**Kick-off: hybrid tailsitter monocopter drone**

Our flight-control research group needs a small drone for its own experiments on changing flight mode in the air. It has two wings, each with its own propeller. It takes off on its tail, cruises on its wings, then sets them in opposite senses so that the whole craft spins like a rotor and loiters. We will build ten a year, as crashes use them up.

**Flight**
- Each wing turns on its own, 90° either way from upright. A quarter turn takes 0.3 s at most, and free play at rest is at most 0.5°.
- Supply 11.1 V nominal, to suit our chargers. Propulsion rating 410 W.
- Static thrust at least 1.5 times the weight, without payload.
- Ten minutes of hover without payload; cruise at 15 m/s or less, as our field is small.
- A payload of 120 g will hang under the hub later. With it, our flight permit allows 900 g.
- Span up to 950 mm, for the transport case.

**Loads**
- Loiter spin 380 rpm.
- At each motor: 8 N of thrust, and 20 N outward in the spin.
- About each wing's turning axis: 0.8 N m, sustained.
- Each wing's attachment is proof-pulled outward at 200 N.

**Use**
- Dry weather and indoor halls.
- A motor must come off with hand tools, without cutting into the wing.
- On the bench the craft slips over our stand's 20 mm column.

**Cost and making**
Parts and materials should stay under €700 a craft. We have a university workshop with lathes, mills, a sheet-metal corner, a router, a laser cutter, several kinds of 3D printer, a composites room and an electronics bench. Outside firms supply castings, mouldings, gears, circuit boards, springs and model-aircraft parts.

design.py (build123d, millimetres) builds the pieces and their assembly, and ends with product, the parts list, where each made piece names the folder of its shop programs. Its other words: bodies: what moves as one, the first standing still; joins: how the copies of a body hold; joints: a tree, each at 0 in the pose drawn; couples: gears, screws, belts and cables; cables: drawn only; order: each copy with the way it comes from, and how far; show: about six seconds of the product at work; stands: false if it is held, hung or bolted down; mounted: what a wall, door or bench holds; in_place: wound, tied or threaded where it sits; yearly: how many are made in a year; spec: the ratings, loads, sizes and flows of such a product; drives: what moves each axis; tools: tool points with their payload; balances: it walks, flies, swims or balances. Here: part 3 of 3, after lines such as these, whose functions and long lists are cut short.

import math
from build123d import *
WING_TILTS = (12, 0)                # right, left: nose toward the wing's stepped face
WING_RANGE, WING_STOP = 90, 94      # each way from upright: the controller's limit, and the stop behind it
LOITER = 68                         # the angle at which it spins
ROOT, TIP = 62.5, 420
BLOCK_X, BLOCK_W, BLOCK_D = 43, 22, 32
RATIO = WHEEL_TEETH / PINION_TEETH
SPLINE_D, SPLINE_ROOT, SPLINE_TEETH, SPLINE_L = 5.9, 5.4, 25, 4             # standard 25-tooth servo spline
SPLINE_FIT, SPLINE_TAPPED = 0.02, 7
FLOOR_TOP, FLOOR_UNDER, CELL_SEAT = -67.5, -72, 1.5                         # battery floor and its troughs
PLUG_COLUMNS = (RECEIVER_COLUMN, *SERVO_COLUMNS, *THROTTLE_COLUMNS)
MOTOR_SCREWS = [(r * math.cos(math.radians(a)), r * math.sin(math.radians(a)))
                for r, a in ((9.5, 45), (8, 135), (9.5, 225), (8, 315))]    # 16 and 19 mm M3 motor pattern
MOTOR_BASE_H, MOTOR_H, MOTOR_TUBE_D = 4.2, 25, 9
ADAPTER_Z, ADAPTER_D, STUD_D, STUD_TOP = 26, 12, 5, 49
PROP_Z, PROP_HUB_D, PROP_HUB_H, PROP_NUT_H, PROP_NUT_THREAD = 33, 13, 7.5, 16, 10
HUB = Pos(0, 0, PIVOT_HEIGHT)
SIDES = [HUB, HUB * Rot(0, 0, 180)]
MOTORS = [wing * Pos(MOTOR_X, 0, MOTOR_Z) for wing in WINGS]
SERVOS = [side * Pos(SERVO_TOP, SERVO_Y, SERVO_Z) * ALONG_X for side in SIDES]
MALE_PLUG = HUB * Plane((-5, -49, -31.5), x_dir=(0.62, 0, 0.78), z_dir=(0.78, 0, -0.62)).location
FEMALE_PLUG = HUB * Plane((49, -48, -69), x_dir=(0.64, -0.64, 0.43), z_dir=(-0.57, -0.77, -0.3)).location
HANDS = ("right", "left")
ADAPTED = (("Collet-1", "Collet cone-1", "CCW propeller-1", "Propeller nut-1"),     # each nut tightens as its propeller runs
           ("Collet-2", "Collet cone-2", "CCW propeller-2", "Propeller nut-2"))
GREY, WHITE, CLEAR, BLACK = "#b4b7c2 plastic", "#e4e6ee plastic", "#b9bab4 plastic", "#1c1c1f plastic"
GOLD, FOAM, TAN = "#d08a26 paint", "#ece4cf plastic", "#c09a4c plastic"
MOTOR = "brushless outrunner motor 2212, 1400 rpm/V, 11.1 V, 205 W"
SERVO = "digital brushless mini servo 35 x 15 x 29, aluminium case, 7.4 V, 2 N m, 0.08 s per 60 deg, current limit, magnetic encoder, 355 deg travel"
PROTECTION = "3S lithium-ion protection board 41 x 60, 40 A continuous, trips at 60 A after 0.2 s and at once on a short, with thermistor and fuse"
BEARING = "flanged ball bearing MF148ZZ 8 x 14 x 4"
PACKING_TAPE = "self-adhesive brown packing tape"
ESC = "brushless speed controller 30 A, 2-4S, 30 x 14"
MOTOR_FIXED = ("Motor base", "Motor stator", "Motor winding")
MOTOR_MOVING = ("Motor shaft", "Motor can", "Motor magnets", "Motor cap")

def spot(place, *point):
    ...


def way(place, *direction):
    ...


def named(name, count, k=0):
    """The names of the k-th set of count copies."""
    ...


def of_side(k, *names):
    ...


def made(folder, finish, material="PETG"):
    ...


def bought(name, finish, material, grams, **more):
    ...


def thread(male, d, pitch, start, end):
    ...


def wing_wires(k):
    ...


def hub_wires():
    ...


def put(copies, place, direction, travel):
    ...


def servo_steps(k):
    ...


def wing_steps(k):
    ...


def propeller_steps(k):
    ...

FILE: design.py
def side_joins(k):
    """Epoxy for the spar, the layers, the stop pins, the mounts' eyes and the root plate's fork; retaining compound in the inner bearing; tape sticks by itself."""
    pairs = [("Spar", "Pivot shaft", "glue"), ("Spar", "Wing panel", "glue"), ("Spar", "Step layer", "glue"), ("Step layer", "Wing panel", "glue"),
             ("Tape skin", "Wing panel", "glue"), ("Tape skin", "Step layer", "glue"), ("Speed controller", "Step layer", "glue"),
             ("Flat root plate", "Pivot shaft", "glue"), ("Circlip", "Pivot shaft", "snap"), ("Shaft liner", "Pivot shaft", "press"),
             ("Root binding", "Tape skin", "glue"), ("Tip binding", "Tape skin", "glue"), ("Inner nose tape", "Tape skin", "glue"),
             ("Sector gear", "Pivot shaft", "press"), ("Pinion", "Servo output", "press")]
    return [*([*of_side(k, a, b), how] for a, b, how in pairs), [f"Aerial-{k + 1}", "Hub frame-1", "glue"],
            [ADAPTED[k][0], f"Motor shaft-{k + 1}", "clamp"],
            *([mount, part, "glue"] for mount in named("Motor mount", 2, k) for part in of_side(k, "Spar", "Wing panel", "Step layer")),
            *([strip, f"Tape skin-{k + 1}", "glue"] for strip in named("Tape strip", 4, k) + named("Nose tape", 2, k)),
            *([ring, f"Pivot block-{k + 1}", "press"] for ring in named("Bearing outer ring", 2, k)),
            *([pin, f"Pivot block-{k + 1}", "glue"] for pin in named("Stop pin", 2, k)),
            *([ring, f"Pivot shaft-{k + 1}", how] for ring, how in zip(named("Bearing inner ring", 2, k), ("glue", "press")))]


def pose(right, left, turns):
    """Wing angles from upright, and the propellers' turns so far."""
    return {"right wing": right - WING_TILTS[0], "left wing": left - WING_TILTS[1], "right propeller": 360 * turns, "left propeller": 360 * turns}


STUD_THREAD = thread(True, STUD_D, 0.8, (0, 0, STUD_TOP), (0, 0, PROP_Z + PROP_HUB_H - 2))
NUT_THREAD = thread(False, STUD_D, 0.8, (0, 0, 0), (0, 0, PROP_NUT_THREAD))
HEADER_PLUGS = [*named("Signal plug", len(PLUG_COLUMNS)), "Supply plug-1"]
ABOVE, BELOW = (HUB, (0, 0, 1)), (HUB, (0, 0, -1))

product = {
    "name": "Hybrid tailsitter monocopter drone",
    "yearly": 10,
    "pieces": {
        "Hub frame": made("hub_frame", GREY),
        "Stand sleeve": made("stand_sleeve", GREY),
        "Servo tray": made("servo_tray", GREY),
        "Pivot block": made("pivot_block", GREY),
        "Bridge": made("bridge", GREY),
        "Block cap": made("block_cap", WHITE),
        "Board carrier": made("board_carrier", CLEAR),
        "Tray shim": made("tray_shim", CLEAR, "PET"),
        "Pack end plate": made("pack_end_plate", CLEAR, "PC"),
        "Sector gear": made("sector_gear", WHITE, "acetal (POM)"),
        "Step root plate": made("step_root_plate", CLEAR),
        "Flat root plate": made("flat_root_plate", CLEAR),
        "Motor mount": made("motor_mount", WHITE, "ASA"),
        "Motor plate": made("motor_plate", WHITE, "ASA"),
        "Pivot shaft": made("pivot_shaft", "aluminium", "aluminium 7075-T6"),
        "Wing panel": made("wing_panel", FOAM, "foam"),
        "Step layer": made("step_layer", FOAM, "foam"),
        "Power board": made("power_board", "black plastic", "FR4"),
        "Spar": bought("roll-wrapped carbon tube 8 x 7 x 320, with 45 deg plies", BLACK, "carbon fibre", 5.6),
        "Tape skin": bought(PACKING_TAPE, TAN, "adhesive tape", 6, flexible=True),
        "Tape strip": bought(PACKING_TAPE + ", spanwise strip", TAN, "adhesive tape", 0.5, flexible=True),
        "Root binding": bought(PACKING_TAPE + ", root strip", TAN, "adhesive tape", 0.4, flexible=True),
        "Tip binding": bought(PACKING_TAPE + ", tip strip", TAN, "adhesive tape", 0.4, flexible=True),
        "Nose tape": bought(PACKING_TAPE + ", nose piece", TAN, "adhesive tape", 0.15, flexible=True),
        "Inner nose tape": bought(PACKING_TAPE + ", inner nose piece", TAN, "adhesive tape", 0.15, flexible=True),
        "Tape patch": bought("black insulating tape 19 mm", BLACK, "PVC", 0.2, flexible=True),
        "Battery tape": bought("black insulating tape 19 mm, two turns", BLACK, "PVC", 1.5, flexible=True),
        "Foam pad": bought("double-sided foam tape 5.5 x 18 x 1", BLACK, "foam", 0.03),
        "Pack pad": bought("double-sided foam tape 41 x 60 x 1", BLACK, "foam", 0.4),
        "Bearing outer ring": bought(BEARING, "steel", "bearing steel 100Cr6", 1.5),
        "Bearing inner ring": bought(BEARING, "steel", "bearing steel 100Cr6", 0.9),
        "Circlip": bought("circlip DIN 471 8 x 0.8", "steel", "spring steel", 0.2, flexible=True),
        "Shaft liner": bought("PTFE sleeving 5.6 x 4.9, flared at one end", WHITE, "PTFE", 0.45),
        "Servo case": bought(SERVO, "black paint", "aluminium 6061-T6", 38.3),
        "Servo output": bought(SERVO, "steel", "alloy steel 42CrMo4", 1.7, threads=[thread(False, 3, 0.5, (0, 0, SPLINE_L), (0, 0, SPLINE_L - SPLINE_TAPPED))]),
        "Pinion": bought("servo gear, module 1, 20 teeth, 6 wide, for the 25-tooth spline, clear hard-anodised", "#d4d6dc paint", "aluminium 7075-T6", 4),
        "Motor base": bought(MOTOR, GOLD, "aluminium 6061-T6", 6, threads=[thread(False, 3, 0.5, (x, y, 0), (x, y, MOTOR_BASE_H)) for x, y in MOTOR_SCREWS]),
        "Motor stator": bought(MOTOR, "steel", "electrical steel M270-35A", 14),
        "Motor winding": bought(MOTOR, "copper", "copper", 7),
        "Motor bearing": bought(MOTOR, "steel", "bearing steel 100Cr6", 0.5),
        "Motor shaft": bought(MOTOR, "steel", "hardened shaft steel", 2.5),
        "Motor can": bought(MOTOR, "chrome", "mild steel S235", 9),
        "Motor magnets": bought(MOTOR, "nickel", "neodymium", 7.5),
        "Motor cap": bought(MOTOR, GOLD, "aluminium 6061-T6", 3),
        "Collet": bought("collet clamp for a 3.175 mm shaft, with M5 stud", "aluminium", "aluminium 6061-T6", 1.1, threads=[STUD_THREAD]),
        "Collet cone": bought("cone washer for 3.175 mm collet", "aluminium", "aluminium 6061-T6", 1.1),
        "Propeller nut": bought("bullet spinner nut M5", "chrome", "aluminium 6061-T6", 3.4, threads=[NUT_THREAD]),
        "CCW propeller": bought("propeller 7 x 4.5 CCW", BLACK, "PA6-GF30", 5.5),
        "Speed controller": bought(ESC, BLACK, "FR4", 5.5),
        "Capacitor bank": bought(ESC, "#b8b0a4 plastic", "ceramic", 0.5),
        "Flight controller": bought("flight controller 27 x 27, 5-8.4 V 1 W, with 4000 deg/s gyro, compass, barometer and shrouded servo header", "#26282a plastic", "FR4", 7),
        "Controller spacer": bought("nylon spacer M2 x 6", CLEAR, "PA6", 0.1),
        "Signal plug": bought("servo plug, 3 ways at 2.54 mm, 3 A", BLACK, "PA6", 0.4),
        "Supply plug": bought("servo plug, 2 x 3 ways at 2.54 mm, 6 A on two contacts", BLACK, "PA6", 0.8),
        "Wing socket": bought("XT30PW board socket, female, 30 A peak", BLACK, "PA6", 1.4),
        "Wing plug": bought("XT30U plug, male, 30 A peak", BLACK, "PA6", 0.8),
        "Wing lead sleeve": bought("heat-shrink sleeve 3.5 x 6", BLACK, "PVC", 0.03),
        "Cable tie": bought("cable tie 2.5 x 100, trimmed", BLACK, "PA6", 0.15, flexible=True),
        "Receiver": bought("radio receiver 2.4 GHz, 4-8.4 V 0.3 W, serial output", "#2c2c32 plastic", "ABS", 11),
        "Aerial": bought("sleeve dipole aerial 2.4 GHz, 6 x 32", BLACK, "ABS", 1),
        "Capacitor": bought("electrolytic capacitor 220 uF 25 V, 6.3 x 11", "#1f5048 plastic", "aluminium", 0.6),
        "Pack wrap": bought("black insulating tape 19 mm, wound round the cells", "#2a2a2d plastic", "PVC", 4, flexible=True),
        "Cell": bought("lithium-ion cell 18650, tabless, 3.7 V 3 Ah, 40 A continuous", "#3f8f5a plastic", "steel DC01", 47),
        "Cell ring": bought("self-adhesive fibre insulating ring for 18650, 1.2 thick", "#3c6a58 plastic", "card", 0.25),
        "Cell separator": bought("self-adhesive fish-paper strip 12 x 65 x 0.3", "#3c6a58 plastic", "card", 0.25),
        "Cell link": bought("nickel-clad copper welding strip 8 x 0.3, 50 A", "nickel", "copper", 0.65),
        "Cell tab": bought("nickel-clad copper solder tab 7 x 0.3, 45 A", "nickel", "copper", 0.4),
        "Protection board": bought(PROTECTION, "#2a2a2d plastic", "FR4", 9),
        "Balance socket": bought("JST-XH socket S4B-XH-A, 4 ways at 2.5 mm", "white plastic", "PA6", 0.5),
        "Male plug": bought("XT60 plug, male, 60 A", "#e0b040 plastic", "PA6", 3.4),
        "Female plug": bought("XT60 plug, female, 60 A", "#e0c420 plastic", "PA6", 3.4),
        "Shrink sleeve": bought("heat-shrink sleeve 5 x 9", BLACK, "PVC", 0.1),
        "Insert": {"bought": "INSERT M3x4"},
        "Sleeve screw": {"bought": "ISO10642 M3x8"},
        "Tray screw": {"bought": "ISO7045 M2x6"},
        "Tray insert": {"bought": "INSERT M2x3"},
        "Payload insert": {"bought": "INSERT M3x4"},
        "Servo screw": {"bought": "TAPPING 2.9x9.5"},
        "Pinion washer": {"bought": "ISO7089 M3"},
        "Pinion screw": {"bought": "ISO7045 M3x6"},
        "Stop pin": {"bought": "ISO2338 3x10"},
        "Block screw": {"bought": "ISO4762 M3x35"},
        "Block insert": {"bought": "INSERT M3x4"},
        "Board screw": {"bought": "ISO7045 M3x20"},
        "Board nut": {"bought": "ISO10511 M3"},
        "Controller screw": {"bought": "ISO7045 M2x12"},
        "Controller nut": {"bought": "ISO10511 M2"},
        "Root screw": {"bought": "ISO7045 M3x30"},
        "Root washer": {"bought": "ISO7089 M3"},
        "Root nut": {"bought": "ISO10511 M3"},
        "Plate screw": {"bought": "TAPPING 2.2x9.5"},
        "Motor screw": {"bought": "ISO7045 M3x6"},
    },
    "bodies": {
        "hub": ["Hub frame-1"],
        **{f"{hand} wing": of_side(k, "Pivot shaft", "Shaft liner", "Sector gear", "Circlip", "Spar", "Wing panel", "Step layer", "Tape skin",
                                   "Root binding", "Tip binding", "Inner nose tape", "Step root plate", "Flat root plate", "Speed controller",
                                   "Capacitor bank", "Motor plate", *MOTOR_FIXED)
           + [copy for name in ("Bearing inner ring", "Root screw", "Root nut", "Motor bearing", "Motor mount", "Nose tape") for copy in named(name, 2, k)]
           + [copy for name in ("Motor screw", "Plate screw", "Root washer", "Tape strip") for copy in named(name, 4, k)]
           + ([] if k else ["Tape patch-1"]) for k, hand in enumerate(HANDS)},
        **{f"{hand} rotor": [*of_side(k, *MOTOR_MOVING), *ADAPTED[k]] for k, hand in enumerate(HANDS)},
        **{f"{hand} pinion": of_side(k, "Servo output", "Pinion", "Pinion washer", "Pinion screw") for k, hand in enumerate(HANDS)},
    },
    "joins": [
        *side_joins(0), *side_joins(1), ["Tape patch-1", "Root binding-1", "glue"],
        *([insert, "Stand sleeve-1", "press"] for insert in named("Insert", 2)),       # melted in
        *([insert, "Hub frame-1", "press"] for insert in named("Block insert", 4) + named("Tray insert", 4) + named("Payload insert", 4)),
        # The plugs grip by their sprung contacts, and the sleeves are shrunk on by heat
        *([plug, "Flight controller-1", "press"] for plug in HEADER_PLUGS),
        *(join for k in range(2) for join in ([*of_side(k, "Wing plug", "Wing socket"), "press"], [f"Wing socket-{k + 1}", "Power board-1", "solder"])),
        *([sleeve, f"Wing plug-{k + 1}", "crimp"] for k in range(2) for sleeve in named("Wing lead sleeve", 2, k)),
        *([sleeve, plug, "crimp"] for k, plug in enumerate(("Male plug-1", "Female plug-1")) for sleeve in named("Shrink sleeve", 2, k)),
        ["Capacitor-1", "Power board-1", "solder"], ["Cable tie-1", "Power board-1", "tie"],
        *([*of_side(k, "Cell ring", "Cell"), "glue"] for k in range(3)), *([separator, "Cell-2", "glue"] for separator in named("Cell separator", 2)),
        *([plate, "Pack wrap-1", "glue"] for plate in named("Pack end plate", 2)),
        ["Cell tab-1", "Cell-1", "weld"], ["Cell link-1", "Cell-1", "weld"], ["Cell link-1", "Cell-2", "weld"],
        ["Cell link-2", "Cell-2", "weld"], ["Cell link-2", "Cell-3", "weld"], ["Cell tab-2", "Cell-3", "weld"],
        *([cell, "Pack wrap-1", "glue"] for cell in named("Cell", 3)), ["Pack pad-1", "Pack wrap-1", "glue"], ["Protection board-1", "Pack pad-1", "glue"],
        *([part, "Protection board-1", "solder"] for part in ["Balance socket-1", *named("Cell tab", 2), *named("Cell link", 2)]),
        *([pad, part, "glue"] for pad in named("Foam pad", 2) for part in ("Servo tray-1", "Receiver-1")),
        ["Battery tape-1", "Hub frame-1", "glue"], ["Battery tape-1", "Pack wrap-1", "glue"],
    ],
    "joints": [joint for k, hand in enumerate(HANDS) for joint in (
        {"name": f"{hand} wing", "type": "hinge", "on": "hub", "moves": f"{hand} wing", "at": spot(SIDES[k], BLOCK_X, 0, 0),
         "axis": way(SIDES[k], 1, 0, 0), "range": [-WING_RANGE - WING_TILTS[k], WING_RANGE - WING_TILTS[k]]},
        {"name": f"{hand} servo", "type": "hinge", "on": "hub", "moves": f"{hand} pinion", "at": spot(SERVOS[k], 0, 0, -3), "axis": way(SIDES[k], 1, 0, 0)},
        {"name": f"{hand} propeller", "type": "hinge", "on": f"{hand} wing", "moves": f"{hand} rotor", "at": spot(MOTORS[k], 0, 0, 10),
         "axis": way(MOTORS[k], 0, 0, 1)})],
    "couples": [{"follows": f"{hand} servo", "drive": f"{hand} wing", "ratio": -RATIO, "between": of_side(k, "Pinion", "Sector gear")}
                for k, hand in enumerate(HANDS)],
    # Wing: the servo gives 2 N m at 4.4 A and 750 deg/s, through 36:20 at 90% (88% from rest). Rated is a quarter of its stall torque;
    # peak is its current limit, set to 2 A to spare the teeth. In the spin, at 380 rpm, the propeller's gyroscopic moment (0.37 N m at 8000 rpm),
    # less the wing's urge to lie flat (0.2) and with the cyclic stroke (0.08), comes to 0.25 N m: a thirteenth of stall, 0.3 A and 0.2 W,
    # which warm the servo's open case by about 3 K. Propeller: 6.8 mN m an ampere, at 12 A and at 18 A, less 0.7 A idling.
    "drives": [drive for k, hand in enumerate(HANDS) for drive in (
        {"joint": f"{hand} wing", "by": of_side(k, "Servo case", "Servo output"), "rated": 0.8, "peak": 1.4, "speed": 415, "brake": False},
        {"joint": f"{hand} propeller", "by": of_side(k, "Motor stator", "Motor magnets"), "rated": 0.075, "peak": 0.115, "speed": 72000, "brake": False})],
    "tools": [{"on": "Hub frame-1", "at": spot(HUB, 0, 0, FLOOR_UNDER), "payload_kg": 0.12}],     # a payload is planned but not fitted
    "balances": True,
    "stands": False,
    "mounted": ["Stand sleeve-1"],      # it has no legs: the sleeve only slips over a tripod's column

    # Rails
    #   11.1 V, 11 A in hover, 24 A at full throttle, 28 A on a fresh charge, 39 A with every drive at its peak: 40 A cells, 45 A tabs,
    #   40 A protection board, XT60 pair (the isolator, drawn apart), power board; 14 AWG, tied to the board.
    #   The protection trips at 60 A after 0.2 s, so that it rides through the motors' surge on a throttle step; a short trips it at once.
    #   The cells are charged in place, by the female plug and the balance socket.
    #   7.4 V, 5 A, 4.2 A at the peak: step-down converter on the power board, on 22 AWG and the 6 A supply plug to the flight controller's
    #   servo rail; with it the battery sense wire, by which the craft lands before the protection board would cut off.
    # Loads
    #   Each motor, 12 A, 18 A peak: its 30 A speed controller, by three phase leads along the wing.
    #   Each speed controller: 11.1 V on 18 AWG from its XT30 socket on the power board, and throttle and ground from the header's outer rows,
    #   all through the lined pivot shaft.
    #   Each servo with its own encoder, 0.3 A in the spin, 2 A at its limit: three wires to the flight controller.
    #   Receiver, 0.05 A: three wires to the flight controller; it brings the transmitter's motor cut, which stops both speed controllers.
    #   Gyro, accelerometer, compass and barometer are on the flight controller.
    "cables": [*hub_wires(), *wing_wires(0), *wing_wires(1)],
    "order": [
        {"put": ["Hub frame-1"]}, put(named("Block insert", 4), *ABOVE, 10), put(named("Tray insert", 4), *ABOVE, 40),
        put(named("Payload insert", 4), *BELOW, 10),
        {"group": "sleeve", "steps": [{"put": ["Stand sleeve-1"]}, put(named("Insert", 2), *ABOVE, 10)]},
        put(["@sleeve"], *BELOW, 10), put(named("Sleeve screw", 2), *ABOVE, 70),
        {"group": "servos", "steps": [{"put": ["Servo tray-1"]}, *servo_steps(0), *servo_steps(1)]},
        put(named("Tray shim", 2), *ABOVE, 40), put(["@servos"], *ABOVE, 40), put(named("Tray screw", 4), *ABOVE, 40),
        put(named("Foam pad", 2), *ABOVE, 20), put(["Receiver-1"], *ABOVE, 20),
        *[put([f"Aerial-{k + 1}"], side, (0, -1, 0), 40) for k, side in enumerate(SIDES)],
        *wing_steps(0), *wing_steps(1),
        {"group": "boards", "steps": [
            {"put": ["Bridge-1"]}, put(named("Controller nut", 4), *BELOW, 10), put(named("Controller spacer", 4), *ABOVE, 10),
            put(["Flight controller-1"], *ABOVE, 10), put(named("Controller screw", 4), *ABOVE, 25),
            put(named("Board screw", 4), *ABOVE, 35), put(named("Board carrier", 2), *BELOW, 25),
            put(["Power board-1"], *BELOW, 15), put(["Capacitor-1"], *BELOW, 10), put(named("Wing socket", 2), *BELOW, 10),
            {"put": ["Cable tie-1"], "in_place": "tied"}, put(named("Board nut", 4), *BELOW, 12)]},
        put(["@boards"], *ABOVE, 35), put(named("Block cap", 2), *ABOVE, 15), put(named("Block screw", 4), *ABOVE, 45),
        *[put([plug], *ABOVE, 15) for plug in HEADER_PLUGS],
        put(named("Wing plug", 2), HUB, (0, 1, 0), 20), put(named("Wing lead sleeve", 4), HUB, (0, 1, 0), 10),
        {"group": "battery", "steps": [
            {"put": ["Cell-2"]}, *[put([name], HUB, (side, 0, 0), 25) for name, side in
                                   (("Cell separator-1", -1), ("Cell separator-2", 1), ("Cell-1", -1), ("Cell-3", 1))],
            put(["Cell ring-2"], HUB, (0, 1, 0), 10), put(["Cell ring-1", "Cell ring-3"], HUB, (0, -1, 0), 10),
            put(["Cell link-1", "Cell tab-2"], HUB, (0, 1, 0), 10), put(["Cell link-2", "Cell tab-1"], HUB, (0, -1, 0), 10),
            *[put([f"Pack end plate-{k + 1}"], side, (0, -1, 0), 10) for k, side in enumerate(SIDES)],
            {"put": ["Pack wrap-1"], "in_place": "wound"}, put(["Pack pad-1"], HUB, (1, 0, 0), 55),
            put(["Protection board-1"], HUB, (1, 0, 0), 55),
            put(["Balance socket-1"], *ABOVE, 10)]},
        put(["@battery"], HUB, (0, -1, 0), 75),
        {"put": ["Battery tape-1"], "in_place": "wound"},
        *[step for k, (name, plug) in enumerate((("Male plug-1", MALE_PLUG), ("Female plug-1", FEMALE_PLUG)))
          for step in (put([name], HUB, (0, -1, 0), 30), put(named("Shrink sleeve", 2, k), plug, (0, 0, -1), 6))],
        *propeller_steps(0), *propeller_steps(1),
    ],
    "show": [
        {"move": pose(0, 0, 2), "seconds": 0.8},
        {"move": pose(-WING_RANGE, WING_RANGE, 5), "seconds": 1.3},
        {"move": pose(-LOITER, -LOITER, 8), "seconds": 1.3},
        {"move": pose(-LOITER, -LOITER, 13), "seconds": 1.6, "steady": True},
        {"move": pose(*WING_TILTS, 15), "seconds": 1},
    ],
    "spec": {
        "grams": 660,
        "size": [2 * TIP, None, None],
        "volts": 11.1,
        "watts": 410,       # the two motors' rating; these propellers take 260 W for 13 N, 1.75 times the weight
        "loads": [load for k in range(2) for load in (
            {"on": f"Motor base-{k + 1}", "newtons": 8, "way": way(MOTORS[k], 0, 0, 1)},
            {"on": f"Motor base-{k + 1}", "newtons": 20, "way": way(SIDES[k], 1, 0, 0)},       # its own weight in the spin
            {"on": f"Pivot shaft-{k + 1}", "newtons": 200, "way": way(SIDES[k], 1, 0, 0)},
            {"joint": f"{HANDS[k]} wing", "newton_metres": 0.8})],
    },
}
